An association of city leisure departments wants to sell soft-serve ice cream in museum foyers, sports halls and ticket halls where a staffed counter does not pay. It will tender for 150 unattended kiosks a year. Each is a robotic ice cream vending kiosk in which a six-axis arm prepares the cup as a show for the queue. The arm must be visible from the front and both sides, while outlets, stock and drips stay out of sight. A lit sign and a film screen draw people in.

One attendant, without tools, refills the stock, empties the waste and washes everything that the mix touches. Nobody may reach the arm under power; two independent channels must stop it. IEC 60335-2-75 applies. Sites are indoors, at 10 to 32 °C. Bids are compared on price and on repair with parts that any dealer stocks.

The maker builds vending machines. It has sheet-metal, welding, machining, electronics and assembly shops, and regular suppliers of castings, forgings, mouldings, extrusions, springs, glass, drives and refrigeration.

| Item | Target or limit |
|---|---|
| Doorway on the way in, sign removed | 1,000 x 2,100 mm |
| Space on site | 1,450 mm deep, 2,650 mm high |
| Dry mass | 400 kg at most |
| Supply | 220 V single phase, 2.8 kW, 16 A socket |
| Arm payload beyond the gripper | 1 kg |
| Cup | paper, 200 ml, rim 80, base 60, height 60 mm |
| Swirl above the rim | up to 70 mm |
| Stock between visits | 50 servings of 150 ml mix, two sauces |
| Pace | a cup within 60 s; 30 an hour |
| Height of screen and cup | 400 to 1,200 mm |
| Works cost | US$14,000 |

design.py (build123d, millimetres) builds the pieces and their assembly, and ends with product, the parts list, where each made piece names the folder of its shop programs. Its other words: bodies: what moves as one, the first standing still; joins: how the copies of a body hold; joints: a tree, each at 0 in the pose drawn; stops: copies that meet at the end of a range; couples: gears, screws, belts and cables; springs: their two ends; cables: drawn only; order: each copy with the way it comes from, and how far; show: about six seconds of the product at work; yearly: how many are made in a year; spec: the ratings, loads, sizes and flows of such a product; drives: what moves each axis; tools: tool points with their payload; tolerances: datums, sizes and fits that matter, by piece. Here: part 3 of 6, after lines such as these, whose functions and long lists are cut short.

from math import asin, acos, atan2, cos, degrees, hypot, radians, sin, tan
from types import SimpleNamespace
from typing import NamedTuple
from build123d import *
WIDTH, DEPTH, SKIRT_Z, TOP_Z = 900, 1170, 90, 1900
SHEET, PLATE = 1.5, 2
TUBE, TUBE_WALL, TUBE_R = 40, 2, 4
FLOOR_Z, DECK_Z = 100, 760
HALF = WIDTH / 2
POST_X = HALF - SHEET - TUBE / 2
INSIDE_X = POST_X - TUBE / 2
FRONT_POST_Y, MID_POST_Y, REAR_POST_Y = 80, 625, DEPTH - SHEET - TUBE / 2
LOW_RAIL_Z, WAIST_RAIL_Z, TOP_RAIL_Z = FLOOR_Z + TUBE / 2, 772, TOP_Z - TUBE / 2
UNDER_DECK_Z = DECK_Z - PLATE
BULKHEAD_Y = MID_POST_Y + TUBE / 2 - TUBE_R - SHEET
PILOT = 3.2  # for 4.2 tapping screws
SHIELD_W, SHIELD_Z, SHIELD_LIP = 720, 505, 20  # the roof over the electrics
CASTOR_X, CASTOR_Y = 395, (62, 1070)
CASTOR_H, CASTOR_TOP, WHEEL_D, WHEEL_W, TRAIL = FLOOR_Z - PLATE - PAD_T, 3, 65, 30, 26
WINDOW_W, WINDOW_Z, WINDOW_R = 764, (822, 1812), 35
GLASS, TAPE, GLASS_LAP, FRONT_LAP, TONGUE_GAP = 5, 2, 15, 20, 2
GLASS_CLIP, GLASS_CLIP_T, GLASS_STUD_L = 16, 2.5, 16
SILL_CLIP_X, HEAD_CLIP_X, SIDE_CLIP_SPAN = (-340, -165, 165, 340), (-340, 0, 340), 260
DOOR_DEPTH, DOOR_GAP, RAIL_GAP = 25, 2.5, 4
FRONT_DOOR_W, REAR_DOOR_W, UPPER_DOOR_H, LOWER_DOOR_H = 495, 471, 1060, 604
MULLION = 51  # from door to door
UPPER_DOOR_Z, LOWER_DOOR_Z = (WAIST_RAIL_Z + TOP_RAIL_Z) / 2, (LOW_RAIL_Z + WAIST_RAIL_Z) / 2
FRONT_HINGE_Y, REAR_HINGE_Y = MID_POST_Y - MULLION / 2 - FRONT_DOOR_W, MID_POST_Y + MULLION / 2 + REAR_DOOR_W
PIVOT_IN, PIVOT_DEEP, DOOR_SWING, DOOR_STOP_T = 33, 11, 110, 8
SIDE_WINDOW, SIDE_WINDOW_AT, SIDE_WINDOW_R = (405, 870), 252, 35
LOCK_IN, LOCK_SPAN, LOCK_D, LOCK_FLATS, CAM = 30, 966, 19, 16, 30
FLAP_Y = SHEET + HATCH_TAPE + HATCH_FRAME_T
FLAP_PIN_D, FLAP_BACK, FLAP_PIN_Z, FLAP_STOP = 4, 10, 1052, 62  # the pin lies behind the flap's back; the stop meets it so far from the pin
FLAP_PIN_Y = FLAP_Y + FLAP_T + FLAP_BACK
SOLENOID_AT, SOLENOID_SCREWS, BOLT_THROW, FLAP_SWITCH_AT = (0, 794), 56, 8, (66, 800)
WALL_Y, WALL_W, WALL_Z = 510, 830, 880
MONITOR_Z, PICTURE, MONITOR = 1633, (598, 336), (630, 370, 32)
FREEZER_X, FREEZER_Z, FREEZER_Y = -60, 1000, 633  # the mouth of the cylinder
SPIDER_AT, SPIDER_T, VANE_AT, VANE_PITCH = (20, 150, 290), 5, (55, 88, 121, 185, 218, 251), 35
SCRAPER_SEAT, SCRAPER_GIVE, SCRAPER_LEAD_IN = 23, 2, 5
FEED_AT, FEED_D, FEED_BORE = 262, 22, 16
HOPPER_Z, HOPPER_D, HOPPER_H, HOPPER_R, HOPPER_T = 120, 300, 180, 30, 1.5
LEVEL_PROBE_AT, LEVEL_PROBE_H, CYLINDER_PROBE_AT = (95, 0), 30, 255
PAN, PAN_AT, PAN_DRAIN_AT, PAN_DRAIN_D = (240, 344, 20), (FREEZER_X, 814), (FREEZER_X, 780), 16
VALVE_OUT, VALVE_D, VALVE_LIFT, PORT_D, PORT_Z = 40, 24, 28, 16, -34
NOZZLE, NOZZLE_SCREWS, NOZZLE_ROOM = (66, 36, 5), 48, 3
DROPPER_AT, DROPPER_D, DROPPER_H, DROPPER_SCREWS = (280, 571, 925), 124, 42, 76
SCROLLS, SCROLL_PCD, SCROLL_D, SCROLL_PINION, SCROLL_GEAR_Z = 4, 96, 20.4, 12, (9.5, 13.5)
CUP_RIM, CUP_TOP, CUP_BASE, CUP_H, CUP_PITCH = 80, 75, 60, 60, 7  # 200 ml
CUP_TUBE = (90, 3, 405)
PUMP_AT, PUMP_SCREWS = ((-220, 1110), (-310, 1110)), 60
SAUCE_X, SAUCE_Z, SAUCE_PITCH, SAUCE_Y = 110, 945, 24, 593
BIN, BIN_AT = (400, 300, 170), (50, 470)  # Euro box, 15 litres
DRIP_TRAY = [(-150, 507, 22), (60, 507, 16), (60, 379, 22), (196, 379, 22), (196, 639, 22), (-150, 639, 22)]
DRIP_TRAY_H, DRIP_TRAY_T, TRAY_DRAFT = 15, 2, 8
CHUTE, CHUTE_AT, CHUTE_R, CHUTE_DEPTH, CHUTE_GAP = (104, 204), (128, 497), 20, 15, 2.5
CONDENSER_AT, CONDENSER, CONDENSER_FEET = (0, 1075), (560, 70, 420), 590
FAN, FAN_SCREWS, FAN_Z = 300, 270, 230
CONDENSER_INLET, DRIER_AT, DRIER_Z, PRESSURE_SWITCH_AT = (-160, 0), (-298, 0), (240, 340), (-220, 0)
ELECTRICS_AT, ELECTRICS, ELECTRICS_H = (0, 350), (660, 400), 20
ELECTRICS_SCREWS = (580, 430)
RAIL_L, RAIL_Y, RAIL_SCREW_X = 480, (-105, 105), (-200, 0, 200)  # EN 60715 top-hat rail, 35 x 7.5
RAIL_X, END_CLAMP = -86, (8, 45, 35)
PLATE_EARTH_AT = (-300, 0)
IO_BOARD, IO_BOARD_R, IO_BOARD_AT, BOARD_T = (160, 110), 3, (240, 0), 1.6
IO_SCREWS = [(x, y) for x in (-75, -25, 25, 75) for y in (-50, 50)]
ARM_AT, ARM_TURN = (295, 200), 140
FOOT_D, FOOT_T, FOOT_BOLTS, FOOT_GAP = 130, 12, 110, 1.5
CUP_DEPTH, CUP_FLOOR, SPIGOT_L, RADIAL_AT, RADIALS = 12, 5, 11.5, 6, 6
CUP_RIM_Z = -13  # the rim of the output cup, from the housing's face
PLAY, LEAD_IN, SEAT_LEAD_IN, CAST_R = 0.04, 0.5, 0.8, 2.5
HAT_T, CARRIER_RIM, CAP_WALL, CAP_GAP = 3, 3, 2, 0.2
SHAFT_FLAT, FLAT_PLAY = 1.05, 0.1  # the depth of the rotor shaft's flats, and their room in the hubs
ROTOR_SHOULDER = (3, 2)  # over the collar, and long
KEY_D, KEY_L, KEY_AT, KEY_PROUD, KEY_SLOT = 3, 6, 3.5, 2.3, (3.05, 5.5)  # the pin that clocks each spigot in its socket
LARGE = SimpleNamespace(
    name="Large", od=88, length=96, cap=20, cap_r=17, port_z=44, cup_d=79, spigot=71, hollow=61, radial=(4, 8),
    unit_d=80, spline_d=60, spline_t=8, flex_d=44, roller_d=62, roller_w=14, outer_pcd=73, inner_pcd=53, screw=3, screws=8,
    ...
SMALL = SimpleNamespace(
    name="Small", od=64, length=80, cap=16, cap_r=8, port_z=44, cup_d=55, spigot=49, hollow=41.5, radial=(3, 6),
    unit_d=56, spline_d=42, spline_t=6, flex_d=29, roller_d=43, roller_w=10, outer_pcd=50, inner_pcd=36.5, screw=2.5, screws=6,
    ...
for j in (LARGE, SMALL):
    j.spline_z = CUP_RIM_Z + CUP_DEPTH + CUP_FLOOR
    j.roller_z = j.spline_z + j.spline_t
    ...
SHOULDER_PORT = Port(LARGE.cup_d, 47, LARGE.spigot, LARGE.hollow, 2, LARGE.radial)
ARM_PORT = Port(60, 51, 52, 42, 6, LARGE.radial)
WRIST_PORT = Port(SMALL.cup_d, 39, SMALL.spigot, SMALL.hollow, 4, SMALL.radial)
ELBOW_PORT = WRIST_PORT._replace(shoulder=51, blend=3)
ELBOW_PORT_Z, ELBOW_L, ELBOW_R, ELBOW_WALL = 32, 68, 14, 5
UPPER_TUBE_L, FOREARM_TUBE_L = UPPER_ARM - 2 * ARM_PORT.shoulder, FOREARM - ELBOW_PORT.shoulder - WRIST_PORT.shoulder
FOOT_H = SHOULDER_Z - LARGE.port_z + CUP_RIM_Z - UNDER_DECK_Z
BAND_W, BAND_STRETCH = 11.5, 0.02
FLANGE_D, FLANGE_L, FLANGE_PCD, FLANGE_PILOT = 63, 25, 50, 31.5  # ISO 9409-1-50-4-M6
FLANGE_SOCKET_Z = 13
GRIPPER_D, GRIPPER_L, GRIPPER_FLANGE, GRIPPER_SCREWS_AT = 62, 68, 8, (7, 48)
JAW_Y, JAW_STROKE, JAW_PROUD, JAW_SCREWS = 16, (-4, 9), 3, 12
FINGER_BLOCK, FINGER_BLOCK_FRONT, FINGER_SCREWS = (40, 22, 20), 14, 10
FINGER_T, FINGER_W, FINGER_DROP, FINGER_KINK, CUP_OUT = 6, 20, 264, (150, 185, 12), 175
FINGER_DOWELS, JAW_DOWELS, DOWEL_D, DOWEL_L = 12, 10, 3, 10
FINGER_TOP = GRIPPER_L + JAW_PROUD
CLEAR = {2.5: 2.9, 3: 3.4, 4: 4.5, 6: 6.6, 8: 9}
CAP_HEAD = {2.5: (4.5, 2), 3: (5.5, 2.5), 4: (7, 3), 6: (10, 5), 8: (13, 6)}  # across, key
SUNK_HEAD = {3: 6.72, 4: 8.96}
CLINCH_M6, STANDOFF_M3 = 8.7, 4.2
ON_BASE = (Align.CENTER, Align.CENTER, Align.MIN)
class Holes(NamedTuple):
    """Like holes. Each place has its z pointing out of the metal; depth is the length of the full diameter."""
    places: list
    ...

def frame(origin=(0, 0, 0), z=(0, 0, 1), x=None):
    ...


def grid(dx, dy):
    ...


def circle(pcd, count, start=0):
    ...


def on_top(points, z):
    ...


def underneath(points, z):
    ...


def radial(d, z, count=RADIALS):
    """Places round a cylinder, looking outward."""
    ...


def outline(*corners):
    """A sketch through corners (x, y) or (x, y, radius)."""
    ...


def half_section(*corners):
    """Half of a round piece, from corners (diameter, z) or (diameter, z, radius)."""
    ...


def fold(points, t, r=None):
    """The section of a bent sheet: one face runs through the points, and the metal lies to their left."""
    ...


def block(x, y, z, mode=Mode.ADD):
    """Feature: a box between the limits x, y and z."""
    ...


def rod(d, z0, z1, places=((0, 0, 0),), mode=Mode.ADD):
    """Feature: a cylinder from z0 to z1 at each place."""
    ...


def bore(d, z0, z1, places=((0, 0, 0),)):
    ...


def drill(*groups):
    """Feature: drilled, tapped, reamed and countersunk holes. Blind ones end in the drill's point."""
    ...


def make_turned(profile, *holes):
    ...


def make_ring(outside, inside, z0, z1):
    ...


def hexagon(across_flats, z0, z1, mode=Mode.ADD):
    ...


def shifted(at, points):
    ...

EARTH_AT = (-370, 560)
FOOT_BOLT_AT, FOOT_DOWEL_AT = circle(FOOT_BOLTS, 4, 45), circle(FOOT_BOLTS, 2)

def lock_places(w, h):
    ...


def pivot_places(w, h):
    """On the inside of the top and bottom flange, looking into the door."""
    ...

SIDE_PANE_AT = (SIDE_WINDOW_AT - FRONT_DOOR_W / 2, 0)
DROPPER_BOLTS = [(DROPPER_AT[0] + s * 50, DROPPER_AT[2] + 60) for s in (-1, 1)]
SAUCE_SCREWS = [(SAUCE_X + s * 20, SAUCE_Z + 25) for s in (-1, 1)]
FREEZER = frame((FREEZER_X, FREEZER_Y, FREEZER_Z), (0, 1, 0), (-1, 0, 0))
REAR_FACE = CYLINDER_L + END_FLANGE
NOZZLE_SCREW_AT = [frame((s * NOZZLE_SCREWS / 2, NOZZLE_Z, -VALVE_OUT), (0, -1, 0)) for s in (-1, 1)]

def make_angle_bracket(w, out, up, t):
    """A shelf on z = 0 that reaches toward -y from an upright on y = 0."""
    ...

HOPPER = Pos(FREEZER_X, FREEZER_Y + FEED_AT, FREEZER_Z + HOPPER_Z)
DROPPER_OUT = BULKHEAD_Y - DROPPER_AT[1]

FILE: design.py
def make_dropper_bracket():
    with BuildPart() as piece:
        add(make_angle_bracket(130, DROPPER_OUT + 56, 75, PLATE))
        bore(86, 0, PLATE, [(0, -DROPPER_OUT)])
        bore(CLEAR[4], 0, PLATE, shifted((0, -DROPPER_OUT), grid(DROPPER_SCREWS, DROPPER_SCREWS)))
        bore(CLEAR[6] + 0.4, 0, PLATE, [frame((x - DROPPER_AT[0], 0, z - DROPPER_AT[2]), (0, -1, 0)) for x, z in DROPPER_BOLTS])
    return piece.part


CUP_LEDGE, SCROLL_RING = 18, (SCROLL_PCD + SCROLL_PINION + 8, SCROLL_PCD + SCROLL_PINION + 0.2)
SCROLL_AT = [Rot(0, 0, 360 * k / SCROLLS) * Pos(SCROLL_PCD / 2, 0) for k in range(SCROLLS)]
SCROLL_RATIO = (SCROLL_PCD + SCROLL_PINION) / SCROLL_PINION


def make_dropper():
    """Its throat passes the rims; only the scrolls reach in under them."""
    low, high = SCROLL_GEAR_Z[0] - 0.1, SCROLL_GEAR_Z[1] + 0.1
    with BuildPart() as piece:
        rod(DROPPER_D, 0, DROPPER_H)
        block((-100, -50), (-24, 24), (0, DROPPER_H))
        rod(36, DROPPER_H, DROPPER_H + 50, [(-80, 0)])
        bore(CUP_RIM + 3, 0, DROPPER_H)
        bore(CUP_TUBE[0] + 0.4, DROPPER_H - 12, DROPPER_H)
        add(make_ring(SCROLL_RING[0] + 0.2, SCROLL_RING[1] - 0.6, low, high), mode=Mode.SUBTRACT)
        bore(SCROLL_D + 0.4, low, CUP_LEDGE + CUP_PITCH + 0.1, SCROLL_AT)
        bore(4.1, low - 5, CUP_LEDGE + CUP_PITCH + 4, SCROLL_AT)
        bore(4, 0, 9, grid(DROPPER_SCREWS, DROPPER_SCREWS))
    return piece.part


def make_scroll_ring():
    """Its inside teeth turn the scrolls."""
    return make_ring(*SCROLL_RING, *SCROLL_GEAR_Z)


def make_scroll():
    """The lower half disc carries the lowest rim. In one turn it lets that fall, while the upper one holds the next."""
    top, r = CUP_LEDGE + CUP_PITCH, SCROLL_D / 2
    with BuildPart() as piece:
        block((-r, 0), (-r, r), (CUP_LEDGE - 2, CUP_LEDGE))
        block((0, r), (-r, r), (CUP_LEDGE + 3.4, top - 0.4))
        rod(SCROLL_D, 0, top, mode=Mode.INTERSECT)
        rod(SCROLL_PCD - CUP_RIM - 1, SCROLL_GEAR_Z[1] + 0.5, top)
        rod(SCROLL_PINION, SCROLL_GEAR_Z[0], top)
        rod(4, SCROLL_GEAR_Z[0] - 4.5, top + 3.5)
    return piece.part


def make_cup_tube():
    return make_ring(CUP_TUBE[0], CUP_TUBE[0] - 2 * CUP_TUBE[1], 0, CUP_TUBE[2])


def make_cups(count=1):
    """Nested paper cups; the lowest rim's underside lies on z = 0."""
    top = 3 + CUP_PITCH * (count - 1)
    rims = [(d, CUP_PITCH * k + z) for k in range(count) for d, z in ((CUP_TOP, 0), (CUP_RIM, 0), (CUP_RIM, 3), (CUP_TOP, 3))]
    return make_turned([(0, 3 - CUP_H), (CUP_BASE, 3 - CUP_H), *rims, (CUP_TOP - 1, top), (CUP_BASE - 1, top - CUP_H + 1), (0, top - CUP_H + 1)])


SAUCE_OUT = BULKHEAD_Y - SAUCE_Y
SPOUT_AT = [(s * SAUCE_PITCH / 2, -SAUCE_OUT) for s in (-1, 1)]


def make_sauce_bracket():
    with BuildPart() as piece:
        add(make_angle_bracket(60, SAUCE_OUT + 14, 36, PLATE))
        bore(8.2, 0, PLATE, SPOUT_AT)
        bore(4.8, 0, PLATE, [frame((x - SAUCE_X, 0, z - SAUCE_Z), (0, -1, 0)) for x, z in SAUCE_SCREWS])
    return piece.part


def make_spout():
    return make_turned([(4, -16), (6, -16), (6, -10), (8, -10), (8, 0), (13, 0), (13, 5), (6, 5), (6, 18), (4, 18)])


def make_pump():
    with BuildPart() as piece:
        with BuildSketch():
            SlotOverall(PUMP_SCREWS + 14, 22, rotation=90)
        extrude(amount=3)
        rod(46, 0, 28)
        rod(30, -50, 0)
        bore(34.2, 7.9, 24.1)
        bore(20, 24, 28)
        bore(4.8, 0, 3, [(0, s * PUMP_SCREWS / 2) for s in (-1, 1)])
    return piece.part


def make_pump_rotor():
    with BuildPart() as piece:
        rod(34, 8, 10)
        rod(34, 22, 24)
        rod(10, 10, 22, circle(22, 3))
    return piece.part


def make_sauce_bottle():
    return make_turned([(0, 0), (110, 0, 8), (110, 190, 20), (40, 225), (40, 250), (10, 250), (10, 248), (37, 248), (37, 224), (107, 189, 19), (107, 1.5, 7), (0, 1.5)])


def make_waste_bin():
    with BuildPart() as piece:
        with BuildSketch():
            RectangleRounded(*BIN[:2], 15)
        extrude(amount=BIN[2])
        offset(amount=-2.5, openings=piece.faces().sort_by(Axis.Z)[-1])
    return piece.part


def make_tray_form(inset, beyond=0):
    """The drip tray's outside or, set in by its wall and run on beyond both rims, the tool that it is formed over."""
    slope = tan(radians(TRAY_DRAFT))
    with BuildPart() as piece:
        with BuildSketch(Plane.XY.offset(DRIP_TRAY_H + beyond)):
            add(outline(*DRIP_TRAY))
            if inset:
                offset(amount=beyond * slope - inset)
        extrude(amount=inset - DRIP_TRAY_H - beyond, taper=TRAY_DRAFT)
        fillet(piece.edges().group_by(Axis.Z)[0], 6 - inset)
        less = inset * (1 - slope)
        with BuildSketch(Pos(*CHUTE_AT, inset)):
            RectangleRounded(CHUTE[0] - 2 * less, CHUTE[1] - 2 * less, CHUTE_R - less)
        extrude(amount=-inset - CHUTE_DEPTH - beyond, taper=TRAY_DRAFT)
        floor = piece.faces().filter_by(Axis.Z).sort_by(Axis.Z)[1]
        fillet(floor.inner_wires()[0].edges(), 2 + inset)
    return piece.part


def make_drip_tray():
    """It drains by an open chute into the bin. The full cup dips into the chute to bring its swirl under the wall, and a spoiled one is dropped there."""
    with BuildPart() as piece:
        add(make_tray_form(0))
        add(make_tray_form(DRIP_TRAY_T, 1), mode=Mode.SUBTRACT)
    return piece.part


# ================================================================ electrics
RAIL_SCREWS = [(RAIL_X + x, y) for y in RAIL_Y for x in RAIL_SCREW_X]
IO_PILLARS = shifted(IO_BOARD_AT, IO_SCREWS)


def make_electrical_plate():
    y, foot, z = ELECTRICS[1] / 2 - 2, ELECTRICS_SCREWS[1] / 2 + 12, ELECTRICS_H - SHEET
    with BuildPart() as piece:
        extrude(Plane.YZ * fold([(-foot, 0), (-y, 0), (-y, z), (y, z), (y, 0), (foot, 0)], SHEET), ELECTRICS[0] / 2, both=True)
        bore(5.5, 0, SHEET, grid(*ELECTRICS_SCREWS))
        bore(PILOT, z, ELECTRICS_H, RAIL_SCREWS)
        bore(STANDOFF_M3, z, ELECTRICS_H, IO_PILLARS)
        bore(CLINCH_M6, z, ELECTRICS_H, [PLATE_EARTH_AT])
    return piece.part


def make_din_rail():
    with BuildPart() as piece:
        extrude(Plane.YZ * fold([(-17.5, 6.5), (-13.5, 6.5), (-13.5, 0), (13.5, 0), (13.5, 6.5), (17.5, 6.5)], 1, 0.5), RAIL_L / 2, both=True)
        bore(5.2, 0, 1, [(x, 0) for x in RAIL_SCREW_X])
    return piece.part


def make_rail_device(w, h, depth):
    """A case with a stepped front that clips over the rail."""
    with BuildPart() as piece:
        block((-w / 2, w / 2), (-h / 2, h / 2), (4.5, 0.8 * depth))
        block((-w / 2, w / 2), (-0.3 * h, 0.3 * h), (4.5, depth))
        block((-w, w), (-17.5, 17.5), (6.5, 7.5), Mode.SUBTRACT)
        block((-w, w), (-16.8, 16.8), (0, 6.5), Mode.SUBTRACT)
    return piece.part


def make_io_board():
    with BuildPart() as piece:
        with BuildSketch():
            RectangleRounded(*IO_BOARD, IO_BOARD_R)
            with Locations(*IO_SCREWS):
                Circle(1.6, mode=Mode.SUBTRACT)
        extrude(amount=BOARD_T)
    return piece.part


def make_panel_part(thread, length, head, height):
    """A gland or a button: a head on z = 0, and a threaded neck through the panel."""
    with BuildPart() as piece:
        rod(thread, -length, 0)
        rod(thread + 7, 0, height / 2)
        rod(head, height / 2, height)
        fillet(piece.edges().group_by(Axis.Z)[-1], height / 6)
    return piece.part


def make_enabling_switch():
    with BuildPart() as piece:
        with BuildSketch(Plane.YZ):
            RectangleRounded(44, 36, 12, align=(Align.CENTER, Align.MIN))
        extrude(amount=70, both=True)
        block((-20, 50), (-10, 10), (36, 42))
    return piece.part


def make_cord_gland():
    with BuildPart() as piece:
        add(make_panel_part(20, 12, 24, 24))
        bore(10.5, -12, 24)
    return piece.part


def make_earth_lug():
    with BuildPart() as piece:
        rod(12, 0, 1)
        block((-3, 3), (-12, 0), (0, 1))
        rod(6, 10, 22, [frame((0, 0, 3), (0, -1, 0))])
        bore(CLEAR[6], 0, 1)
    return piece.part


def make_aerial():
    return make_turned([(0, 0), (46, 0), (46, 14, 8), (0, 14)])


def make_mains_plug():
    with BuildPart() as piece:
        with BuildSketch():
            RectangleRounded(45, 36, 8)
        extrude(amount=30)
        rod(4.8, 22, 41, [frame((0, y, 15), (-1, 0, 0)) for y in (-9.5, 9.5)])
    return piece.part


# ================================================================ arm: castings and tubes
def reducer_screw_at(j):
    return circle(j.outer_pcd, j.screws, 180 / j.screws)


def output_screw_at(j):
    return circle(j.inner_pcd, j.screws)


def pillar_at(j):
    return circle(j.pillar_pcd, 3, 60)


def brake_screw_at(j):
    return circle(j.brake_pcd, 3)


def port_frame(port, z):
    """On the shoulder of a side neck, z pointing out along it."""
    return frame((port.shoulder, 0, z), (1, 0, 0), (0, 0, 1))


def spigot_holes(spigot, hollow, screw, at=Location()):
    """Tapped holes round a spigot that stands on z = 0 of at."""
    return Holes([at * p for p in radial(spigot - PLAY, RADIAL_AT)], screw[0], (spigot - hollow) / 2 + 0.5, tap=True, through=True)


def key_hole(spigot, hollow, at=Location()):
    """The seat of the pin in a spigot that stands on z = 0 of at."""
    return Holes([at * frame((0, spigot / 2, KEY_AT), (0, 1, 0))], KEY_D, (spigot - hollow) / 2 + 0.5, ream=True, through=True)


def key_slot(spigot, *mouths):
    """Feature: the slot for that pin in the mouth of each socket."""
    with Locations(*mouths), Locations((0, spigot / 2 + 2)):
        Box(KEY_SLOT[0], 8, KEY_SLOT[1], align=ON_BASE, mode=Mode.SUBTRACT)


def radial_screws(d, z):
    """The countersunk heads lie just under the round face."""
    return radial(d - 0.8, z)


def socket_holes(d, spigot, screw, *heights):
    return Holes([p for z in heights for p in radial_screws(d, z)], CLEAR[screw[0]], (d - spigot) / 2 + 0.5, sink=SUNK_HEAD[screw[0]], through=True)


def spigot_profile(d, z=0):
    d -= PLAY
    return [(d, z), (d, z + SPIGOT_L - LEAD_IN), (d - 2 * LEAD_IN, z + SPIGOT_L)]


def make_tee(d, length, port, z, dome=0):
    """The outside of a casting: a barrel, and a neck along x that blends into it."""
    with BuildPart() as piece:
        revolve(half_section((0, 0), (d, 0), (d, length, dome) if dome else (d, length), (0, length)), Axis.Z)
        barrel = piece.faces().filter_by(GeomType.CYLINDER)[0]
        rod(port.d, -port.shoulder, 0, [port_frame(port, z)])
        if not dome:
            fillet([e for e in piece.edges() if e.geom_type == GeomType.BSPLINE and barrel.distance_to(e @ 0.5) < 1e-3], port.blend)
    return piece.part


def housing_bores(j):
    """The machined inside, from the output face to the cap."""
    lip, relief, shoulder, stator = j.bearing[0] - 3.5, j.stator[0] - 4, j.front_z + j.bearing[1], j.stator[0] + PLAY
    return [(j.unit_d + 2 * LEAD_IN, 0), (j.unit_d, LEAD_IN), (j.unit_d, j.seat_z), (lip, j.seat_z), (lip, j.front_z), (j.bearing[0], j.front_z),
            (j.bearing[0], shoulder - SEAT_LEAD_IN), (j.bearing[0] + 2 * SEAT_LEAD_IN, shoulder), (relief, shoulder), (relief, j.stator_z), (stator, j.stator_z),
            (stator, j.carrier_z - SEAT_LEAD_IN), (stator + 2 * SEAT_LEAD_IN, j.carrier_z), (j.chamber, j.carrier_z), (j.chamber, j.length - LEAD_IN), (j.chamber + 2 * LEAD_IN, j.length)]


def housing_holes(j):
    return (Holes(underneath(reducer_screw_at(j), j.seat_z), j.screw, j.reducer_screw - j.roller_w - HAT_T + 1, tap=True),
            Holes(on_top(pillar_at(j), j.carrier_z), j.screw, 7, tap=True))


def make_passage(j):
    """The cable's cored way from the neck up to the board."""
    (x0, z0), (x1, z1), d = j.passage
    with BuildPart() as piece:
        rod(d, 0, hypot(x1 - x0, z1 - z0), [frame((x0, 0, z0), (x1 - x0, 0, z1 - z0), (0, 1, 0))])
    return piece.part


def neck_floor(j, port):
    """The drafted floor of the cored neck."""
    z = j.od / 2 + 1 - port.shoulder
    return [(0, z - 0.6), (port.hollow, z, CAST_R)]


def make_housing(j, port):
    at = port_frame(port, j.port_z)
    with BuildPart() as piece:
        add(make_tee(j.od, j.length, port, j.port_z))
        add(at * make_turned([(0, 0), *spigot_profile(port.spigot), (0, SPIGOT_L)]))
        revolve(half_section((0, 0), *housing_bores(j), (0, j.length)), Axis.Z, mode=Mode.SUBTRACT)
        add(at * make_turned([*neck_floor(j, port), (port.hollow, SPIGOT_L), (0, SPIGOT_L)]), mode=Mode.SUBTRACT)
        add(make_passage(j), mode=Mode.SUBTRACT)
        drill(*housing_holes(j), spigot_holes(port.spigot, port.hollow, port.radial, at), key_hole(port.spigot, port.hollow, at))
    return piece.part


def make_shoulder_housing():
    return make_housing(LARGE, SHOULDER_PORT)


def make_arm_housing():
    return make_housing(LARGE, ARM_PORT)


def make_wrist_housing():
    return make_housing(SMALL, WRIST_PORT)


ELBOW_NECK, ELBOW_ROOT = port_frame(ELBOW_PORT, ELBOW_PORT_Z), Rot(180, 0, 0)
ELBOW_HOLES = (spigot_holes(LARGE.spigot, LARGE.hollow, LARGE.radial, ELBOW_ROOT), spigot_holes(ELBOW_PORT.spigot, ELBOW_PORT.hollow, ELBOW_PORT.radial, ELBOW_NECK),
               key_hole(LARGE.spigot, LARGE.hollow, ELBOW_ROOT), key_hole(ELBOW_PORT.spigot, ELBOW_PORT.hollow, ELBOW_NECK))
ELBOW_ROOM = [(LARGE.hollow, 2), (LARGE.cup_d - 2 * ELBOW_WALL, 10), (LARGE.cup_d - 2 * ELBOW_WALL, ELBOW_L - ELBOW_WALL, ELBOW_R - ELBOW_WALL), (0, ELBOW_L - ELBOW_WALL)]


def make_elbow():
    with BuildPart() as piece:
        add(make_tee(LARGE.cup_d, ELBOW_L, ELBOW_PORT, ELBOW_PORT_Z, ELBOW_R))
        for at, d in ((ELBOW_ROOT, LARGE.spigot), (ELBOW_NECK, ELBOW_PORT.spigot)):
            add(at * make_turned([(0, 0), *spigot_profile(d), (0, SPIGOT_L)]))
        revolve(half_section((0, -SPIGOT_L), (LARGE.hollow, -SPIGOT_L), *ELBOW_ROOM), Axis.Z, mode=Mode.SUBTRACT)
        bore(ELBOW_PORT.hollow, -ELBOW_PORT.shoulder, SPIGOT_L, [ELBOW_NECK])
        drill(*ELBOW_HOLES)
    return piece.part


FOOT_OUTSIDE = [(LARGE.od, 0), (LARGE.od, FOOT_H - 30, 30), (LARGE.cup_d, FOOT_H - 12, 30), (LARGE.cup_d, FOOT_H)]
FOOT_INSIDE = [(LARGE.hollow, FOOT_H - 4), (LARGE.od - 11, FOOT_H - 34), (LARGE.od - 11, 0)]
FOOT_SEAT_Z, FOOT_SPOT, FOOT_DRAFT = FOOT_T - 2, 14, 1.1
FOOT_HOLES = (Holes(underneath(FOOT_BOLT_AT, 0), CLEAR[8], FOOT_T, through=True), Holes(underneath(FOOT_DOWEL_AT, 0), 6.05, FOOT_T, ream=True, through=True))
FOOT_RADIALS = (spigot_holes(LARGE.spigot, LARGE.hollow, LARGE.radial, Pos(0, 0, FOOT_H)), key_hole(LARGE.spigot, LARGE.hollow, Pos(0, 0, FOOT_H)))


def make_foot_outside():
    """A column on a flange whose top falls away from the parting by the draft."""
    low = FOOT_T - FOOT_D * tan(radians(FOOT_DRAFT))
    with BuildPart() as piece:
        extrude(Plane.YZ * outline((-FOOT_D, 0), (FOOT_D, 0), (FOOT_D, low), (0, FOOT_T, 500), (-FOOT_D, low)), FOOT_D, both=True)
        rod(FOOT_D, 0, FOOT_T, mode=Mode.INTERSECT)
        revolve(half_section((0, 0), *FOOT_OUTSIDE, (0, FOOT_H)), Axis.Z)
        edges = [e for e in piece.edges() if low < (e @ 0.5).Z < FOOT_T and e.geom_type != GeomType.LINE]
        fillet(edges, CAST_R)
    return piece.part


def make_arm_foot():
    with BuildPart() as piece:
        add(make_foot_outside())
        revolve(half_section((0, FOOT_H), *spigot_profile(LARGE.spigot, FOOT_H), (0, FOOT_H + SPIGOT_L)), Axis.Z)
        revolve(half_section((0, FOOT_H + SPIGOT_L), (LARGE.hollow, FOOT_H + SPIGOT_L), *FOOT_INSIDE, (0, 0)), Axis.Z, mode=Mode.SUBTRACT)
        bore(FOOT_SPOT, FOOT_SEAT_Z, FOOT_T + 4, FOOT_BOLT_AT)
        drill(*FOOT_HOLES, *FOOT_RADIALS)
    return piece.part


def link_profile(port, length):
    """A tube with a socket bored in each end."""
    socket = [(port.spigot - 1, CUP_DEPTH + 0.5), (port.spigot, CUP_DEPTH), (port.spigot, LEAD_IN), (port.spigot + 2 * LEAD_IN, 0), (port.d, 0)]
    return socket + [(d, length - z) for d, z in socket[::-1]]


def link_holes(port, length):
    return socket_holes(port.d, port.spigot, port.radial, RADIAL_AT, length - RADIAL_AT)


def link_mouths(length):
    return [Location(), Pos(0, 0, length) * Rot(180, 0, 0)]


def make_link_tube(port, length):
    with BuildPart() as piece:
        revolve(half_section(*link_profile(port, length)), Axis.Z)
        key_slot(port.spigot, *link_mouths(length))
        drill(link_holes(port, length))
    return piece.part


def make_upper_arm_tube():
    return make_link_tube(ARM_PORT, UPPER_TUBE_L)


def make_forearm_tube():
    return make_link_tube(WRIST_PORT, FOREARM_TUBE_L)


def make_joint_band(d, wall=1):
    return make_ring(d + 2 * wall, d * (1 - BAND_STRETCH), 0, BAND_W)


# ================================================================ arm: inside a joint
SEAL_Z, SEAL_CORD = 2.8, 2


def cup_profile(j):
    floor, top, groove, tube = CUP_RIM_Z + CUP_DEPTH, j.spline_z + 2, j.unit_d - 1.65 * SEAL_CORD, j.tube[0] + PLAY
    return [(j.spigot + 2 * LEAD_IN, CUP_RIM_Z), (j.cup_d, CUP_RIM_Z), (j.cup_d, SEAL_Z - 1.35), (groove, SEAL_Z - 1.35), (groove, SEAL_Z + 1.35), (j.cup_d, SEAL_Z + 1.35),
            (j.cup_d, top - LEAD_IN), (j.cup_d - 2 * LEAD_IN, top), (j.spline_d + PLAY + 2 * LEAD_IN, top), (j.spline_d + PLAY, top - LEAD_IN), (j.spline_d + PLAY, j.spline_z),
            (tube + 0.6, j.spline_z), (tube, j.spline_z - 0.3), (tube, floor), (j.spigot, floor), (j.spigot, CUP_RIM_Z + LEAD_IN)]


def cup_holes(j):
    return (Holes(on_top(output_screw_at(j), j.spline_z), CLEAR[j.screw], CUP_FLOOR, through=True), socket_holes(j.cup_d, j.spigot, j.radial, CUP_RIM_Z + RADIAL_AT))


def make_output_cup(j):
    with BuildPart() as piece:
        revolve(half_section(*cup_profile(j)), Axis.Z)
        key_slot(j.spigot, Pos(0, 0, CUP_RIM_Z))
        drill(*cup_holes(j))
    return piece.part


def make_cable_tube(j):
    return make_ring(j.tube[0], j.tube[0] - 2 * j.tube[1], CUP_RIM_Z + CUP_DEPTH, j.ring_z)


def shaft_profile(j):
    nose, front, d, collar, (over, long) = j.spline_z + 1, j.front_z + j.bearing[1], j.shaft + 0.012, j.collar - PLAY, ROTOR_SHOULDER
    return [(j.shaft_bore, nose), (d - 0.8, nose), (d, nose + 0.4), (d, front), (collar, front), (collar, j.rotor_z - long), (j.collar + over, j.rotor_z - long), (j.collar + over, j.rotor_z),
            (collar, j.rotor_z), (collar, j.carrier_z - 0.3), (collar - 0.6, j.carrier_z), (d, j.carrier_z), (d, j.shaft_z - 0.4), (d - 0.8, j.shaft_z), (j.shaft_bore, j.shaft_z)]


def shaft_flats(j):
    """From where to where the shaft has the two flats that drive the wave generator, and those that drive the brake's disc."""
    return (j.spline_z + 1, j.roller_z + 2), (j.brake_z + 1, j.shaft_z)


def make_rotor_shaft(j):
    with BuildPart() as piece:
        revolve(half_section(*shaft_profile(j)), Axis.Z)
        for span in shaft_flats(j):
            for s in (-1, 1):
                block((-j.shaft, j.shaft), (s * (j.shaft / 2 - SHAFT_FLAT), s * j.shaft), span, Mode.SUBTRACT)
    return piece.part


def make_flatted_hub(j, *outside):
    """A round piece whose bore fits the shaft's flats."""
    (_, z0), (_, z1) = outside[0], outside[-1]
    with BuildPart() as piece:
        revolve(half_section((0, z0), *outside, (0, z1)), Axis.Z)
        with BuildSketch(Plane.XY.offset(z0)):
            Circle((j.shaft + PLAY) / 2)
            Rectangle(2 * j.shaft, j.shaft - 2 * SHAFT_FLAT + FLAT_PLAY, mode=Mode.INTERSECT)
        extrude(amount=z1 - z0, mode=Mode.SUBTRACT)
    return piece.part


def carrier_profile(j):
    z, d, washer = j.carrier_z, j.chamber - 0.1, j.carrier_z + j.bearing[1] + 0.6
    return [(j.bearing[0] + 2 * LEAD_IN, z), (d - 2 * LEAD_IN, z), (d, z + LEAD_IN), (d, z + CARRIER_RIM), (j.brake[0], z + CARRIER_RIM), (j.brake[0], j.brake_z),
            (j.bearing[0] - 4, j.brake_z), (j.bearing[0] - 4, washer), (j.bearing[0] + 0.01, washer), (j.bearing[0] + 0.01, z + LEAD_IN)]


def carrier_holes(j):
    return (Holes(on_top(pillar_at(j), j.carrier_z + CARRIER_RIM), CLEAR[j.screw], CARRIER_RIM, through=True),
            Holes(on_top(brake_screw_at(j), j.brake_z), j.screw, j.brake_z - j.carrier_z, tap=True, through=True))

def notch_at(j):
    """The middle of the round notch through which the cables pass the carrier and the board."""
    return (j.brake[0] / 2 + 0.5 + j.notch / 2, 0)


def make_carrier(j):
    with BuildPart() as piece:
        revolve(half_section(*carrier_profile(j)), Axis.Z)
        bore(j.notch, j.carrier_z, j.brake_z, [notch_at(j)])
        drill(*carrier_holes(j))
    return piece.part


def make_flexspline(j):
    with BuildPart() as piece:
        nose = j.spline_z + 1
        revolve(half_section((j.flex_d - 1, nose), (j.flex_d, nose), (j.flex_d, j.seat_z - 1), (j.roller_d + 1, j.seat_z - 1), (j.roller_d + 1, j.hat_z), (j.unit_d - PLAY, j.hat_z),
                             (j.unit_d - PLAY, j.seat_z), (j.roller_d + 1, j.seat_z), (j.roller_d + 1, j.seat_z - 0.5), (j.flex_d - 1, j.seat_z - 0.5)), Axis.Z)
        bore(CLEAR[j.screw], j.hat_z, j.seat_z, reducer_screw_at(j))
    return piece.part


def make_circular_spline(j):
    with BuildPart() as piece:
        add(make_ring(j.spline_d, j.flex_d + 0.2, j.spline_z, j.roller_z))
        bore(CLEAR[j.screw], j.spline_z, j.roller_z, output_screw_at(j))
    return piece.part


def make_wave_generator(j):
    return make_flatted_hub(j, *[(j.flex_d - 1.1, z) for z in shaft_flats(j)[0]])


def make_roller_outer(j):
    mid = j.roller_z + j.roller_w / 2 + 0.5
    with BuildPart() as piece:
        revolve(half_section((j.roller_d + 0.1, j.roller_z + 1), (j.unit_d - PLAY, j.roller_z + 1), (j.unit_d - PLAY, j.hat_z), (j.roller_d + 0.1, j.hat_z),
                             (j.roller_d + 0.1, mid + 1.05), (j.roller_d + 2.2, mid), (j.roller_d + 0.1, mid - 1.05)), Axis.Z)
        bore(CLEAR[j.screw], j.roller_z, j.hat_z, reducer_screw_at(j))
    return piece.part


def make_roller_inner(j):
    mid, top = j.roller_z + j.roller_w / 2 + 0.5, j.roller_z + j.roller_w
    with BuildPart() as piece:
        revolve(half_section((j.flex_d + 2, j.roller_z), (j.roller_d, j.roller_z), (j.roller_d, mid - 1), (j.roller_d + 2, mid), (j.roller_d, mid + 1), (j.roller_d, top), (j.flex_d + 2, top)), Axis.Z)
        bore(j.screw, j.roller_z, top - 2, output_screw_at(j))
    return piece.part


def make_stator(j):
    outside, inside, length = j.stator
    return make_turned([(inside, j.stator_z), (outside, j.stator_z), (outside, j.stator_z + length - 3), (outside - 3, j.stator_z + length - 3), (outside - 3, j.stator_z + length, 1.2), (inside, j.stator_z + length)])


def make_rotor(j):
    return make_ring(j.rotor[0], j.collar, j.rotor_z, j.rotor_z + j.rotor[1])


def make_bearing_inner(inside, size):
    _, w, shoulder = size
    return make_turned([(inside, 0), (shoulder, 0), (shoulder, 0.3 * w), (shoulder + 0.4 * w, 0.5 * w), (shoulder, 0.7 * w), (shoulder, w), (inside, w)])


def make_bearing_outer(size):
    outside, w, shoulder = size[0], size[1], size[2] + 0.1
    return make_turned([(outside, 0), (shoulder, 0), (shoulder, 0.3 * w), (shoulder + 0.4 * w, 0.5 * w), (shoulder, 0.7 * w), (shoulder, w), (outside, w)])


def make_wave_washer(j):
    z = j.carrier_z + j.bearing[1]
    return make_ring(j.bearing[0] - 0.5, j.bearing[2] + 2, z, z + 0.6)


def make_brake(j):
    d, h = j.brake
    with BuildPart() as piece:
        add(make_ring(d, j.shaft + 6, j.brake_z, j.brake_z + h))
        bore(j.brake_pcd - 5, j.brake_z + 1.9, j.brake_z + 4.1)
        bore(CLEAR[j.screw], j.brake_z, j.brake_z + h, brake_screw_at(j))
    return piece.part


def make_brake_disc(j):
    z, hub, disc = j.brake_z, j.shaft + 4, j.brake_pcd - 5.4
    return make_flatted_hub(j, (hub, z + 1), (hub, z + 2), (disc, z + 2), (disc, z + 4), (hub, z + 4), (hub, z + 9))


def make_rotor_ring(j):
    return make_turned([(j.shaft + PLAY, j.shaft_z - 3), (j.ring_d, j.shaft_z - 3), (j.ring_d, j.ring_z), (j.shaft + 4, j.ring_z), (j.shaft + 4, j.shaft_z), (j.shaft + PLAY, j.shaft_z)])


def make_output_ring(j):
    return make_ring(j.shaft + 2, j.tube[0] + PLAY, j.ring_z - 2, j.ring_z)


def make_tube_bush(j):
    return make_ring(j.shaft_bore + 0.04, j.tube[0] + 0.08, j.shaft_z - 8, j.shaft_z)


PILLAR_STUD, PILLAR_THREAD = 8, 8


def make_pillar(j):
    with BuildPart() as piece:
        hexagon(j.screw + 2, 0, j.pillar)
        rod(j.screw, -PILLAR_STUD, 0)
        bore(j.screw, j.pillar - PILLAR_THREAD, j.pillar)
    return piece.part


def make_driver_board(j):
    with BuildPart() as piece:
        with BuildSketch():
            Circle(j.chamber / 2 - 0.5)
            Circle(j.tube[0] / 2 - j.tube[1], mode=Mode.SUBTRACT)
            with Locations(notch_at(j)):
                Circle(j.notch / 2 - 1, mode=Mode.SUBTRACT)
            with Locations(*pillar_at(j)):
                Circle(j.screw / 2 + 0.1, mode=Mode.SUBTRACT)
        extrude(amount=BOARD_T)
    return piece.part


CAP_DRAFT = 1.5


def cap_outline(j, inset=0):
    """The cap's dome, its rim on z = 0."""
    h = j.cap - CAP_GAP - inset
    return [(j.od - 2 * inset, 0), (j.od - 2 * inset - 2 * h * tan(radians(CAP_DRAFT)), h, j.cap_r - inset), (0, h)]


def cap_well(j, grow=0):
    """The drafted well for a screw's head, or, grown by the wall, the boss round it."""
    z, d = j.board_z + BOARD_T - j.length - CAP_GAP + (0 if grow else CAP_WALL), CAP_HEAD[j.screw][0] + 0.4 + 2 * grow
    return [(0, z), (d, z), (d + 2 * (j.cap - z) * tan(radians(0.7)), j.cap), (0, j.cap)]


def make_cap(j):
    with BuildPart() as piece:
        revolve(half_section(*cap_outline(j), *cap_outline(j, CAP_WALL)[::-1]), Axis.Z)
        with Locations(*pillar_at(j)):
            add(make_turned(cap_well(j, 1.3)))
        revolve(half_section((0, -10), (j.od, -10), *cap_outline(j)), Axis.Z, mode=Mode.INTERSECT)
        with Locations(*pillar_at(j)):
            add(make_turned(cap_well(j)), mode=Mode.SUBTRACT)
        bore(CLEAR[j.screw], -10, 5, pillar_at(j))
    return piece.part


# ================================================================ tool: z = 0 is the flange's face, x points to the cup
TOOL_FLANGE = [(FLANGE_PILOT + 2 * LEAD_IN, 0), (FLANGE_D - 2, 0), (FLANGE_D, 1), (FLANGE_D, FLANGE_L - 3), (SMALL.cup_d + 2, FLANGE_L), *spigot_profile(SMALL.spigot, FLANGE_L),
               (SMALL.hollow, FLANGE_L + SPIGOT_L), (SMALL.hollow, FLANGE_L - 3), (36, FLANGE_L - 3), (36, 8), (20, 8), (20, 6), (FLANGE_PILOT, 6), (FLANGE_PILOT, LEAD_IN)]
FLANGE_SCREW_AT, FLANGE_DOWEL_AT = circle(FLANGE_PCD, 4, 45), [(-FLANGE_PCD / 2, 0)]
TOOL_SOCKET, TEACH_BUTTON = frame((0, FLANGE_D / 2, FLANGE_SOCKET_Z), (0, 1, 0)), frame((FLANGE_D / 2, 0, FLANGE_SOCKET_Z), (1, 0, 0))
TOOL_FLANGE_HOLES = (Holes(underneath(FLANGE_SCREW_AT, 0), 6, 10, tap=True), Holes(underneath(FLANGE_DOWEL_AT, 0), 6, 7, ream=True),
                     Holes([TOOL_SOCKET, TEACH_BUTTON], 8, 14.5, tap=True, through=True), spigot_holes(SMALL.spigot, SMALL.hollow, SMALL.radial, Pos(0, 0, FLANGE_L)),
                     key_hole(SMALL.spigot, SMALL.hollow, Pos(0, 0, FLANGE_L)))


def make_tool_flange():
    return make_turned(TOOL_FLANGE, *TOOL_FLANGE_HOLES)


def make_tool_socket():
    return make_turned([(4, -10), (8, -10), (8, 0), (10, 0), (10, 14), (7, 17), (4, 17)])


def make_teach_button():
    return make_turned([(0, -10), (8, -10), (8, 0), (10, 0), (10, 1), (6, 1), (6, 2), (0, 2)])


JAW, PINION_R, RACK_T = (20, 16), 4, 4


def make_gripper():
    with BuildPart() as piece:
        revolve(half_section((0, 4), (FLANGE_PILOT - 1.05, 4), (FLANGE_PILOT - 0.05, 3.5), (FLANGE_PILOT - 0.05, 0), (GRIPPER_D, 0), (GRIPPER_D, -GRIPPER_L + 14), (GRIPPER_D - 3, -GRIPPER_L + 12),
                             (GRIPPER_D, -GRIPPER_L + 10), (GRIPPER_D, -GRIPPER_L, 2), (0, -GRIPPER_L)), Axis.Z)
        bore(CLEAR[6], -GRIPPER_FLANGE, 0, FLANGE_SCREW_AT)
        bore(10.6, -GRIPPER_L, -GRIPPER_FLANGE, FLANGE_SCREW_AT)
        bore(6.05, -6, 0, FLANGE_DOWEL_AT)
        block((-JAW[0] / 2 - 0.05, JAW[0] / 2 + 0.05), (-GRIPPER_D, GRIPPER_D), (-GRIPPER_L, 8.05 - GRIPPER_L), Mode.SUBTRACT)
        block((-JAW[0] / 2 - 1.55, JAW[0] / 2 + 1.55), (-GRIPPER_D, GRIPPER_D), (3.95 - GRIPPER_L, 8.05 - GRIPPER_L), Mode.SUBTRACT)
        block((-PINION_R - RACK_T - 0.1, PINION_R + RACK_T + 0.1), (-JAW_Y - JAW_STROKE[1], JAW_Y + JAW_STROKE[1]), (8 - GRIPPER_L, 12.1 - GRIPPER_L), Mode.SUBTRACT)
        bore(4.05, 12 - GRIPPER_L, 22 - GRIPPER_L)
        cover_screws = [at for z in GRIPPER_SCREWS_AT for at in radial(GRIPPER_D, -z, 4)]
        bore(5.5, -2.5, 0, cover_screws)
        rod(4.5, -2.5, -0.3, cover_screws)
        bore(2, -1.8, 0, cover_screws)
    return piece.part


def make_gripper_pinion():
    return make_turned([(0, 9 - GRIPPER_L), (2 * PINION_R - 0.2, 9 - GRIPPER_L), (2 * PINION_R - 0.2, 12 - GRIPPER_L), (4, 12 - GRIPPER_L), (4, 21.9 - GRIPPER_L), (0, 21.9 - GRIPPER_L)])


JAW_SCREW_AT, JAW_DOWEL_AT = circle(JAW_SCREWS, 2), circle(JAW_DOWELS, 2, 90)


def make_gripper_jaw():
    with BuildPart() as piece:
        block((-JAW[0] / 2, JAW[0] / 2), (-JAW[1] / 2, JAW[1] / 2), (-FINGER_TOP, 8 - GRIPPER_L))
        block((-JAW[0] / 2 - 1.5, JAW[0] / 2 + 1.5), (-JAW[1] / 2, JAW[1] / 2), (4 - GRIPPER_L, 8 - GRIPPER_L))
        block((PINION_R, PINION_R + RACK_T), (-6, 0), (8 - GRIPPER_L, 12 - GRIPPER_L))
        block((PINION_R, PINION_R + RACK_T), (-30, 0), (9 - GRIPPER_L, 12 - GRIPPER_L))  # the rack
        bore(3, -FINGER_TOP, 8 - FINGER_TOP, JAW_SCREW_AT)
        bore(DOWEL_D + 0.02, -FINGER_TOP, DOWEL_L / 2 + 1 - FINGER_TOP, JAW_DOWEL_AT)
    return piece.part


FINGER_SCREW_Z, FINGER_DOWEL_Z, BLOCK_WELL = -12, -4.5, (6, 6)
FINGER_SCREW_AT, FINGER_DOWEL_AT = [[frame((FINGER_BLOCK_FRONT, s * apart / 2, z), (1, 0, 0)) for s in (-1, 1)] for apart, z in ((FINGER_SCREWS, FINGER_SCREW_Z), (FINGER_DOWELS, FINGER_DOWEL_Z))]
BLOCK_DOWELS = on_top(JAW_DOWEL_AT, 0) + FINGER_DOWEL_AT
FINGER_BLOCK_HOLES = (Holes(on_top(JAW_SCREW_AT, 0), CLEAR[3], FINGER_BLOCK[2], through=True), Holes(FINGER_SCREW_AT, 3, 11, tap=True), Holes(BLOCK_DOWELS, DOWEL_D, DOWEL_L / 2, ream=True))


def make_finger_block():
    """Its top, on z = 0, lies under a jaw of the gripper."""
    length, w, h = FINGER_BLOCK
    back = FINGER_BLOCK_FRONT - length
    with BuildPart() as piece:
        extrude(outline((back, -w / 2, 6), (FINGER_BLOCK_FRONT, -w / 2, 1), (FINGER_BLOCK_FRONT, w / 2, 1), (back, w / 2, 6)), -h)
        bore(BLOCK_WELL[0], -h, BLOCK_WELL[1] - h, JAW_SCREW_AT)
        drill(*FINGER_BLOCK_HOLES)
    return piece.part


def finger_holes(side):
    block_top = Pos(FINGER_T, side * JAW_Y, -FINGER_TOP)
    return (Holes([block_top * at for at in FINGER_SCREW_AT], CLEAR[3], FINGER_T, through=True),
            Holes([block_top * at for at in FINGER_DOWEL_AT], DOWEL_D + 0.04, FINGER_T, ream=True, through=True))


def make_right_finger(drilled=True):
    """A strip that hangs from its block, steps forward, and ends in a level jaw round one side of the cup. Opened wide, it lets the rim through."""
    x, (upper, lower, step), inside = FINGER_BLOCK_FRONT, FINGER_KINK, CUP_TOP / 2 + 0.1
    y0, y1 = JAW_Y - FINGER_W / 2, JAW_Y + FINGER_W / 2
    with BuildPart() as piece:
        extrude(Plane.XZ * fold([(x, -FINGER_TOP), (x, -upper), (x + step, -lower), (x + step, -FINGER_DROP), (CUP_OUT + 30, -FINGER_DROP)], FINGER_T, 1.5 * FINGER_T), -60)
        with BuildSketch():
            add(outline((0, y0), (CUP_OUT, y0), (CUP_OUT, y1), (0, y1)))
            with Locations((CUP_OUT, 0)):
                Circle(inside + 10)
                Circle(inside, mode=Mode.SUBTRACT)
            with Locations((CUP_OUT, -JAW_STROKE[1])):
                Circle(CUP_RIM / 2 + 1.5, mode=Mode.SUBTRACT)
            add(outline((0, y0), (CUP_OUT + 22, y0), (CUP_OUT + 22, 60), (0, 60)), mode=Mode.INTERSECT)
        extrude(amount=-FINGER_DROP, mode=Mode.INTERSECT)
        if drilled:
            drill(*finger_holes(1))
    return piece.part


def make_left_finger(drilled=True):
    with BuildPart() as piece:
        add(make_right_finger(drilled))
        mirror(about=Plane.XZ, mode=Mode.REPLACE)
    return piece.part


# ================================================================ where everything stands
SIDES = (-1, 1)
X, Y, Z = Vector(1, 0, 0), Vector(0, 1, 0), Vector(0, 0, 1)


def front(y):
    """A plane across the cabinet whose z looks to the front."""
    return frame((0, y, 0), -Y, X)


def back(y):
    return frame((0, y, 0), Y, -X)


def facing(way, y, points):
    """Places at (x, z) on the plane y that look to the front (-1) or to the rear (1)."""
    return [frame((x, y, z), Y * way, X * -way) for x, z in points]


def within(frames, places):
    return [a * b for a in frames for b in places]


def copies(piece, places):
    return [place * piece for place in places]


def cross_rails(z):
    return [frame((-INSIDE_X, y, z), X, Y) for y in (FRONT_POST_Y, MID_POST_Y, REAR_POST_Y)]


def side_rails(y, way):
    return [frame((s * POST_X, y, z), Y * way, X * s) for z in (LOW_RAIL_Z, WAIST_RAIL_Z, TOP_RAIL_Z) for s in SIDES]


class Door(NamedTuple):
    name: str
    piece: str
    w: float
    h: float
    at: Location


DOORS = [Door(f"{side} {kind.lower()}", f"{kind}-{k}", w, h, frame((s * HALF, hinge + way * w / 2, z), X * -s, Y * way))
         for kind, w, h, hinge, way, z in (("Window door", FRONT_DOOR_W, UPPER_DOOR_H, FRONT_HINGE_Y, 1, UPPER_DOOR_Z), ("Upper rear door", REAR_DOOR_W, UPPER_DOOR_H, REAR_HINGE_Y, -1, UPPER_DOOR_Z),
                                           ("Lower front door", FRONT_DOOR_W, LOWER_DOOR_H, FRONT_HINGE_Y, 1, LOWER_DOOR_Z), ("Lower rear door", REAR_DOOR_W, LOWER_DOOR_H, REAR_HINGE_Y, -1, LOWER_DOOR_Z))
         for k, side, s in ((1, "left", -1), (2, "right", 1))]
DOOR_AT = [door.at for door in DOORS]
LOCKS = [(door, door.at * Pos(*at)) for door in DOORS for at in lock_places(door.w, door.h)]
LOCK_AT = [at for _, at in LOCKS]
KEEPERS = within(LOCK_AT, [Pos(LOCK_IN + (MULLION - TUBE) / 2, 0, DOOR_DEPTH) * Rot(0, 0, 180)])
PIVOTS = [door.at * at for door in DOORS for at in pivot_places(door.w, door.h)]
LOWER_PIVOTS = [at for at in PIVOTS if Plane(at).z_dir.Z > 0]
DOOR_STOPS = [door.at * frame((PIVOT_IN - door.w / 2, y, PIVOT_DEEP), -Y, X) for door in DOORS for y in (DOOR_STOP_T - door.h / 2 - RAIL_GAP, door.h / 2 + RAIL_GAP)]
CASTORS = [Pos(s * CASTOR_X, y, CASTOR_H) for y in CASTOR_Y for s in SIDES]
ROOF_Z = TOP_Z + SHEET
FLAP = Pos(0, FLAP_PIN_Y, FLAP_PIN_Z)
FLAP_HINGE, FLAP_SWITCH = FLAP * frame(z=X), frame((FLAP_SWITCH_AT[0], FLAP_Y, FLAP_SWITCH_AT[1]), Y, Z)
MONITOR_AT = back(WALL_Y + SHEET) * Pos(0, MONITOR_Z)
VALVE = Pos(FREEZER_X, FREEZER_Y - VALVE_OUT, FREEZER_Z)
FEED = Pos(FREEZER_X, FREEZER_Y + FEED_AT, FREEZER_Z)
GEARMOTOR = FREEZER * Pos(0, 0, REAR_FACE)
NOZZLE_SCREW_SEATS = within([FREEZER], within(NOZZLE_SCREW_AT, [Pos(0, 0, NOZZLE[2])]))
SCRAPER_SPRINGS = [FREEZER * frame((s * SCRAPER_SEAT, 0, z + SPIDER_T / 2), X * s) for s in (1, -1) for z in SPIDER_AT]
PAN_DRAIN, LEVEL_PROBE = Pos(*PAN_DRAIN_AT, DECK_Z + SHEET), HOPPER * Pos(*LEVEL_PROBE_AT, HOPPER_T)
PRESSURE_SWITCH = Pos(*CONDENSER_AT, FLOOR_Z) * Pos(*PRESSURE_SWITCH_AT, CONDENSER[2])
CLIP_OUT = FRONT_LAP + GLASS_CLIP / 2
FRONT_CLIPS = [frame((x, SHEET, z), Y, X * s) for row, z, s in ((SILL_CLIP_X, WINDOW_Z[0] - CLIP_OUT, -1), (HEAD_CLIP_X, WINDOW_Z[1] + CLIP_OUT, 1)) for x in row]
SIDE_CLIPS = [Pos(*SIDE_PANE_AT, SHEET) * Pos(x, y) * Rot(0, 0, 180 * (y > 0)) for x, y in grid(SIDE_CLIP_SPAN, SIDE_WINDOW[1] + 2 * GLASS_LAP + GLASS_CLIP)]
GLASS_CLIPS = within(DOOR_AT[:2], SIDE_CLIPS) + FRONT_CLIPS
BIN_STOPS = [frame((BIN_AT[0] + BIN[0] / 2, BIN_AT[1], SHIELD_Z), Z, X), *[frame((BIN_AT[0], BIN_AT[1] + s * BIN[1] / 2, SHIELD_Z), Z, Y * s) for s in SIDES]]
DROPPER = Pos(*DROPPER_AT) * Pos(0, 0, PLATE)
SPOUTS = within([Pos(SAUCE_X, BULKHEAD_Y, SAUCE_Z)], on_top(SPOUT_AT, PLATE))
PUMPS = facing(-1, BULKHEAD_Y, PUMP_AT)
FAN_AT = front(CONDENSER_AT[1] - CONDENSER[1] / 2) * Pos(CONDENSER_AT[0], FLOOR_Z + FAN_Z)
PLATE_AT = Pos(*ELECTRICS_AT, FLOOR_Z)
IO_BOARD_Z = ELECTRICS_H - SHEET + 8
EARTH_STUDS = [Pos(*EARTH_AT, FLOOR_Z), PLATE_AT * Pos(*PLATE_EARTH_AT, ELECTRICS_H) * Rot(0, 0, 90)]
RAIL_ROWS = (  # width, height and depth of the devices on each rail; each stands between two end clamps
    {"Router": (45, 100, 80), "Ordering computer": (120, 130, 70), "Safety relay": (45, 100, 115), "Fuse block": (62, 70, 60), "Arm contactor": (45, 80, 90), "Arm controller": (100, 130, 90)},
    {"Breaker": (36, 85, 72), "Terminal block": (62, 60, 48), "Inverter": (72, 142, 135), "24 V supply": (86, 125, 128), "48 V supply": (110, 125, 150), "Second arm contactor": (45, 80, 90)})
RAIL_DEVICES, END_CLAMPS = {}, []
for rail_y, row in zip(RAIL_Y, RAIL_ROWS):
    END_CLAMPS.append(PLATE_AT * Pos(RAIL_X - sum(size[0] + END_CLAMP[0] for size in row.values()) / 2, rail_y, ELECTRICS_H))
    for name, size in row.items():
        RAIL_DEVICES[name] = (END_CLAMPS[-1] * Pos((size[0] + END_CLAMP[0]) / 2, 0), size)
        END_CLAMPS.append(END_CLAMPS[-1] * Pos(size[0] + END_CLAMP[0], 0))


def rail_device(name):
    at, size = RAIL_DEVICES[name]
    return at * make_rail_device(*size)


def plugged(socket, port, j):
    """The housing whose side neck goes into a socket."""
    return socket * port_frame(port, j.port_z).inverse()


CUP_MOUTH, END_ON = Pos(0, 0, CUP_RIM_Z), Rot(180, 0, 0)
FOOT = Pos(*ARM_AT, UNDER_DECK_Z)
J1 = FOOT * Pos(0, 0, FOOT_H - CUP_RIM_Z) * Rot(0, 0, ARM_TURN + 90)
J2 = J1 * port_frame(SHOULDER_PORT, LARGE.port_z) * CUP_MOUTH.inverse()
UPPER_TUBE = J2 * port_frame(ARM_PORT, LARGE.port_z)
J3 = plugged(UPPER_TUBE * Pos(0, 0, UPPER_TUBE_L) * END_ON, ARM_PORT, LARGE)
OUT3 = J3 * Rot(0, 0, -90)
ELBOW = OUT3 * CUP_MOUTH * END_ON
FOREARM_TUBE = ELBOW * ELBOW_NECK
J4 = plugged(FOREARM_TUBE * Pos(0, 0, FOREARM_TUBE_L) * END_ON, WRIST_PORT, SMALL)
OUT4 = J4 * Rot(0, 0, 180)
J5 = plugged(OUT4 * CUP_MOUTH, WRIST_PORT, SMALL)
OUT5 = J5 * Rot(0, 0, -90)
J6 = plugged(OUT5 * CUP_MOUTH, WRIST_PORT, SMALL)
OUT6 = J6 * Rot(0, 0, 90)
TOOL = OUT6 * CUP_MOUTH * Pos(0, 0, -FLANGE_L)
LARGE.cases, LARGE.outputs = [J1, J2, J3], [J1 * Rot(0, 0, -ARM_TURN - 90), J2, OUT3]
SMALL.cases, SMALL.outputs = [J4, J5, J6], [OUT4, OUT5, OUT6]
JAWS = [TOOL * Pos(0, s * JAW_Y) for s in (1, -1)]
FINGER_BLOCKS = within(JAWS, [Pos(0, 0, -FINGER_TOP)])
CUP_AT = TOOL * Pos(CUP_OUT, 0, FINGER_T - FINGER_DROP)


def bearing_places(j):
    return within(j.cases, [Pos(0, 0, j.front_z), Pos(0, 0, j.carrier_z)])


def band_places(tube, length):
    return [tube * Pos(0, 0, z - BAND_W / 2) for z in (RADIAL_AT, length - RADIAL_AT)]


CUP_BAND = Pos(0, 0, CUP_RIM_Z + RADIAL_AT - BAND_W / 2)
UPPER_TUBE_SCREWS = within([UPPER_TUBE], link_holes(ARM_PORT, UPPER_TUBE_L).places)
FOREARM_SCREWS = within([FOREARM_TUBE], link_holes(WRIST_PORT, FOREARM_TUBE_L).places)
for j in (LARGE, SMALL):
    j.cup_screws = within(j.outputs, cup_holes(j)[1].places)
SPIGOTS = [*[(out * CUP_MOUTH, j.spigot) for j in (LARGE, SMALL) for out in j.outputs],  # in the cups of J1 to J6, then in both ends of each tube
           *[(tube * mouth, port.spigot) for tube, port, length in ((UPPER_TUBE, ARM_PORT, UPPER_TUBE_L), (FOREARM_TUBE, WRIST_PORT, FOREARM_TUBE_L)) for mouth in link_mouths(length)]]
KEY_PINS = [at * frame((0, d / 2 + KEY_PROUD - KEY_L, KEY_AT), Y) for at, d in SPIGOTS]
